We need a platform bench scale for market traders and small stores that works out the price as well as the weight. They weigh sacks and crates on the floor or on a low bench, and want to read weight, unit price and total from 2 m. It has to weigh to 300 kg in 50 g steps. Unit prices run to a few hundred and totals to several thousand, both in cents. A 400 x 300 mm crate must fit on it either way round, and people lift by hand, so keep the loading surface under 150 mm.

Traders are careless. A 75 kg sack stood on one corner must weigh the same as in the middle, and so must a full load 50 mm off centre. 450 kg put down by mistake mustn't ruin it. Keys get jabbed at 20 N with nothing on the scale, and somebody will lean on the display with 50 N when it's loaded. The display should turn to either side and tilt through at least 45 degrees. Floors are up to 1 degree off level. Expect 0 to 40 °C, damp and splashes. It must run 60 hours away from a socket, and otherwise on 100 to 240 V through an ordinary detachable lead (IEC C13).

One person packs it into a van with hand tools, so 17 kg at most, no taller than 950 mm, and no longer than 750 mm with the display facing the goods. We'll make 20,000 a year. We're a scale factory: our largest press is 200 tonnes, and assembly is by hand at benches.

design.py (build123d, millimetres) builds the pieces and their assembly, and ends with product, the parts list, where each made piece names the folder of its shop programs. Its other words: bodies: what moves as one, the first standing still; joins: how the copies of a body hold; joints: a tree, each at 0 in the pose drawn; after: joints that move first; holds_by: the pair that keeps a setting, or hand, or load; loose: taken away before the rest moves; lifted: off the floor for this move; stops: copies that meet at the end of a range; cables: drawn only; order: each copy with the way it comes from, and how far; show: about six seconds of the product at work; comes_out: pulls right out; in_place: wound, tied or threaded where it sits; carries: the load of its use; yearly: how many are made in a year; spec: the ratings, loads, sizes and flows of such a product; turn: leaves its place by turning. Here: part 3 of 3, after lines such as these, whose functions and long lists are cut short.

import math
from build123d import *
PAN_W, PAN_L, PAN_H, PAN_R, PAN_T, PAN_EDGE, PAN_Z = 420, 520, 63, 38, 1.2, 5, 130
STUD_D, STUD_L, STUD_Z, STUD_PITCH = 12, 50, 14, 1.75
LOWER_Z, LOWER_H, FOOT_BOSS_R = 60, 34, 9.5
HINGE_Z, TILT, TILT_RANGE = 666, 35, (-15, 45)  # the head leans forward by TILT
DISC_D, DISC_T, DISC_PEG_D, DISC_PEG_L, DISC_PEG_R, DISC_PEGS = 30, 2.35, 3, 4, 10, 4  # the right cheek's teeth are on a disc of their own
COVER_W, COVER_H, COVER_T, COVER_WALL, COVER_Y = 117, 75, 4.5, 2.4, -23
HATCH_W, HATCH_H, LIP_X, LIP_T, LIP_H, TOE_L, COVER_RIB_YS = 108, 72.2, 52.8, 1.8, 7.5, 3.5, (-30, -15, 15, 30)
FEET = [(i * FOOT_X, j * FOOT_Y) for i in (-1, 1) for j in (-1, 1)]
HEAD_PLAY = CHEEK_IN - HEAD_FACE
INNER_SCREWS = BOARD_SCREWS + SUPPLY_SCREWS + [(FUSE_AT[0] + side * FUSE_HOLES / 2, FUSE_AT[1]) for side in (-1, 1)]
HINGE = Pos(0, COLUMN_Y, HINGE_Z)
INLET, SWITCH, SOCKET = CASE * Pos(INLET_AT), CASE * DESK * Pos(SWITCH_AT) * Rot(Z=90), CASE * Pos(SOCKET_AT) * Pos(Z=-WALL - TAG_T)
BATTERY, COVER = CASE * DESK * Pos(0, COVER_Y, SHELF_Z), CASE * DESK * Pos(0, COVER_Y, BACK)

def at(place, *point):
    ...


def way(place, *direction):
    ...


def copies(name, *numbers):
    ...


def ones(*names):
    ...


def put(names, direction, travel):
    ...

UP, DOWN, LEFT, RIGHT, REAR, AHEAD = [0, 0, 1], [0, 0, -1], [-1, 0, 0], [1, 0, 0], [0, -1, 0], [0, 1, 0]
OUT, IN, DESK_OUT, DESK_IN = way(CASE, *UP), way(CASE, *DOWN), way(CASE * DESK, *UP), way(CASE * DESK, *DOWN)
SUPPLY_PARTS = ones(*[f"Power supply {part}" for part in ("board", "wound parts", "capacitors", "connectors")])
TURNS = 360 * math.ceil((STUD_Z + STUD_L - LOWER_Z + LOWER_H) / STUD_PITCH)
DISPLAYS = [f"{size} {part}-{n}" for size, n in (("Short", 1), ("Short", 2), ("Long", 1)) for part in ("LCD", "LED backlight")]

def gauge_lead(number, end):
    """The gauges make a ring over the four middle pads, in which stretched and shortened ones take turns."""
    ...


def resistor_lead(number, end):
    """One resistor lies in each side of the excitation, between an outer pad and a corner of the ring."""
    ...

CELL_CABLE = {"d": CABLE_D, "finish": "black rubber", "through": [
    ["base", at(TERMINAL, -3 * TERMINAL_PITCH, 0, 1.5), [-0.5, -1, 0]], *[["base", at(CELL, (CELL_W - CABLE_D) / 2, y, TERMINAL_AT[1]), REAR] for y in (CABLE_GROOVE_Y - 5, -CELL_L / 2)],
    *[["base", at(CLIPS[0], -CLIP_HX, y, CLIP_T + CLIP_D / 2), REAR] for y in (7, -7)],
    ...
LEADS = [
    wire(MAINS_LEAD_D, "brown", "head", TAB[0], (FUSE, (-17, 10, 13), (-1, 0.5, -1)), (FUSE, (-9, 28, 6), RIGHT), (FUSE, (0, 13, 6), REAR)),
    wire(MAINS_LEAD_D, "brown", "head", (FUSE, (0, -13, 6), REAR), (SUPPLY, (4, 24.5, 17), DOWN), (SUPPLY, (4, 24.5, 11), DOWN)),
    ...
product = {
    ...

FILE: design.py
    "joints": [
        {"name": "lift pan", "type": "slide", "on": "base", "moves": "pan", "at": [0, 0, PAN_Z], "axis": UP, "range": [0, PAN_H + 10], "loose": True},
        *[{"name": f"level {n}", "type": "screw", "on": "base", "moves": f"foot {n}", "at": [x, y, LOWER_Z], "axis": DOWN, "pitch": STUD_PITCH, "range": [0, TURNS], "comes_out": True, "lifted": True,
           "holds_by": [f"Foot nut-{n}", "Lower frame-1"]} for n, (x, y) in enumerate(FEET, 1)],
        {"name": "swivel", "type": "hinge", "on": "base", "moves": "collar", "at": at(HINGE), "axis": UP, "holds_by": ones("Collar", "Column")},  # the pinch screw is slackened first, and the cable allows about a turn
        {"name": "knob", "type": "screw", "on": "collar", "moves": "knob", "at": at(HINGE), "axis": LEFT, "pitch": 1, "range": [0, 7 * 360], "comes_out": True},
        {"name": "tilt", "type": "turn-slide", "on": "collar", "moves": "head", "at": at(HINGE), "axis": LEFT, "range": {"slide": [0, HEAD_PLAY], "turn": [angle - TILT for angle in TILT_RANGE]},
         "after": {"knob": 3 * 360, "tilt.slide": 1.5}, "holds_by": ones("Tilt head", "Tooth disc")},  # with the knob slack, the head slides out of the teeth and turns
        {"name": "switch", "type": "hinge", "on": "head", "moves": "rocker", "at": at(SWITCH, 0, 0, 1), "axis": way(SWITCH, *AHEAD), "range": [0, 20]},
    ],
    "stops": [{"joint": "tilt.turn", "at": angle - TILT, "between": ones("Tilt head", "Collar")} for angle in TILT_RANGE],
    "cables": [CELL_CABLE, *LEADS, *[gauge_lead(number, end) for number in range(4) for end in (0, 1)], *[resistor_lead(number, end) for number in (0, 1) for end in (0, 1)]],
    "order": [  # feet and knob are moulded on their bolts, cables are laid on the way, and the stops are set last
        {"put": ["Lower frame-1"]},
        *[step for n in range(1, 5) for step in (
            {"group": f"foot {n}", "steps": [{"put": [f"Foot stud-{n}"]}, put([f"Foot-{n}"], DOWN, 30), put([f"Foot nut-{n}"], UP, 50)]}, put([f"@foot {n}"], DOWN, 45))],
        *[step for n in range(1, 5) for step in (
            {"group": f"stop {n}", "steps": [{"put": [f"Corner stop-{n}"]}, put([f"Stop nut-{n}"], DOWN, 40)]}, put([f"@stop {n}"], UP, 45))],
        put("Middle stop", DOWN, 60), put(["Stop nut-5"], DOWN, 40),
        put("Bracket", DOWN, 70), put(copies("Lock washer", 9, 12), DOWN, 30), put(copies("Bracket screw", 4), DOWN, 50),
        put(ones("Bubble level", "Spacer"), UP, 10),
        {"group": "cell", "steps": [{"put": ["Load cell-1"]}, put(copies("Strain gauge", 2), UP, 5), put(copies("Strain gauge", 3, 4), DOWN, 5),
                                    put(["Bridge terminal-1", *copies("Span resistor", 2)], RIGHT, 5), {"put": ["Cell sealant-1"], "in_place": "poured"}]},
        put(["@cell"], UP, 30), put(copies("Cell washer", 4), DOWN, 45), put(copies("Lock washer", 4), DOWN, 45), put(copies("Cell screw", 4), DOWN, 70),
        *[put([f"{name}-{n}"], side, 30) for n, side in ((1, UP), (2, DOWN)) for name in ("Cable clip", "Clip washer", "Clip screw")], put(["Spacer-2"], UP, 10), put("Upper frame", UP, 40),
        put(copies("Cell washer", 5, 8), UP, 15), put(copies("Lock washer", 5, 8), UP, 15), put(copies("Cell screw", 5, 8), UP, 45), put(copies("Pad", 4), UP, 15),
        put("Pan", UP, 70), put("Mat", UP, 5), put("Column", UP, 100), put(copies("Grub screw", 2), REAR, 20),
        put("Collar", UP, 55), put("Pinch screw", LEFT, 30), put("Pinch nut", RIGHT, 25), put("Hinge nut", RIGHT, 15),
        {"put": ["Tooth disc-1"], "path": [[-DISC_PEG_L - 1, 0, 0], [0, 0, 40]]}, {"put": ["Tilt head-1"], "path": [[-1.5, 0, 0], [0, 0, 50]]},
        {"group": "knob", "steps": [{"put": ["Hinge bolt-1"]}, put("Knob", LEFT, 30)]}, put(["@knob"], LEFT, 65),
        {"group": "indicator", "steps": [
            {"put": ["Rear shell-1"]}, put(ones("Mains inlet", "Inlet pins"), OUT, 70), put(ones("Switch housing", "Switch rocker"), DESK_OUT, 35), put("Switch boot", DESK_OUT, 15),
            {"group": "socket", "steps": [{"put": ["Cell socket-1"]}, put("Earth tag", OUT, 15)]}, put(["@socket"], IN, 70), put("Socket nut", OUT, 50),
            {"group": "front", "steps": [
                {"put": ["Front shell-1"]}, put("Window pane", IN, 5), put("Keypad", IN, 5),
                {"group": "board", "steps": [{"put": ["Main board-1"]}, put(DISPLAYS[1::2], IN, 10), put(DISPLAYS[::2], IN, 15)]},
                put(["@board"], OUT, 30), put(SUPPLY_PARTS, OUT, 25), put("Fuse holder", OUT, 25), put(copies("Board screw", len(INNER_SCREWS)), OUT, 30)]},
            put(["@front"], IN, 20), put(copies("Case screw", 4), OUT, 40),
            {"group": "battery", "steps": [{"put": ["Battery-1"]}, put("Pull tab", way(BATTERY, 0, -0.6, 0.8), 10)]}, put(["@battery"], DESK_OUT, 60),
            {"group": "cover", "steps": [{"put": ["Battery cover-1"]}, put(copies("Foam pad", 2), DESK_IN, 20)]},
            {"put": ["@cover"], "turn": {"at": at(COVER, 0, -COVER_H / 2, 0), "axis": RIGHT, "angle": 4}, "path": [way(COVER, 0, TOE_L, 0), way(COVER, 0, 0, 20)]},
            put(["Cover screw-1"], LEFT, 15), put(["Cover screw-2"], RIGHT, 15)]},
        put(["@indicator"], DESK_IN, 70), put(copies("Head screw", 2), DESK_OUT, 25), put(ones("Cell plug", "Plug ring"), OUT, 50),
    ],
    "show": [
        {"move": {"switch": 20}, "seconds": 0.4}, {"light": True, "seconds": 0.4},
        {"move": {"knob": 540}, "seconds": 0.7}, {"move": {"tilt.slide": 1.5}, "seconds": 0.2}, {"move": {"tilt.turn": -30}, "seconds": 1},
        {"move": {"tilt.slide": 0}, "seconds": 0.2}, {"move": {"knob": 0}, "seconds": 0.7}, {"move": {"swivel": 180}, "seconds": 2.2},
    ],
    "carries": [{"on": ["Mat-1"], "newtons": 2943}],  # 300 kg, through the mat and the pan to the upper frame
    "spec": {"size": [650, PAN_W, 910], "grams": 15620, "volts": 230, "watts": 4, "run_hours": 72},
}
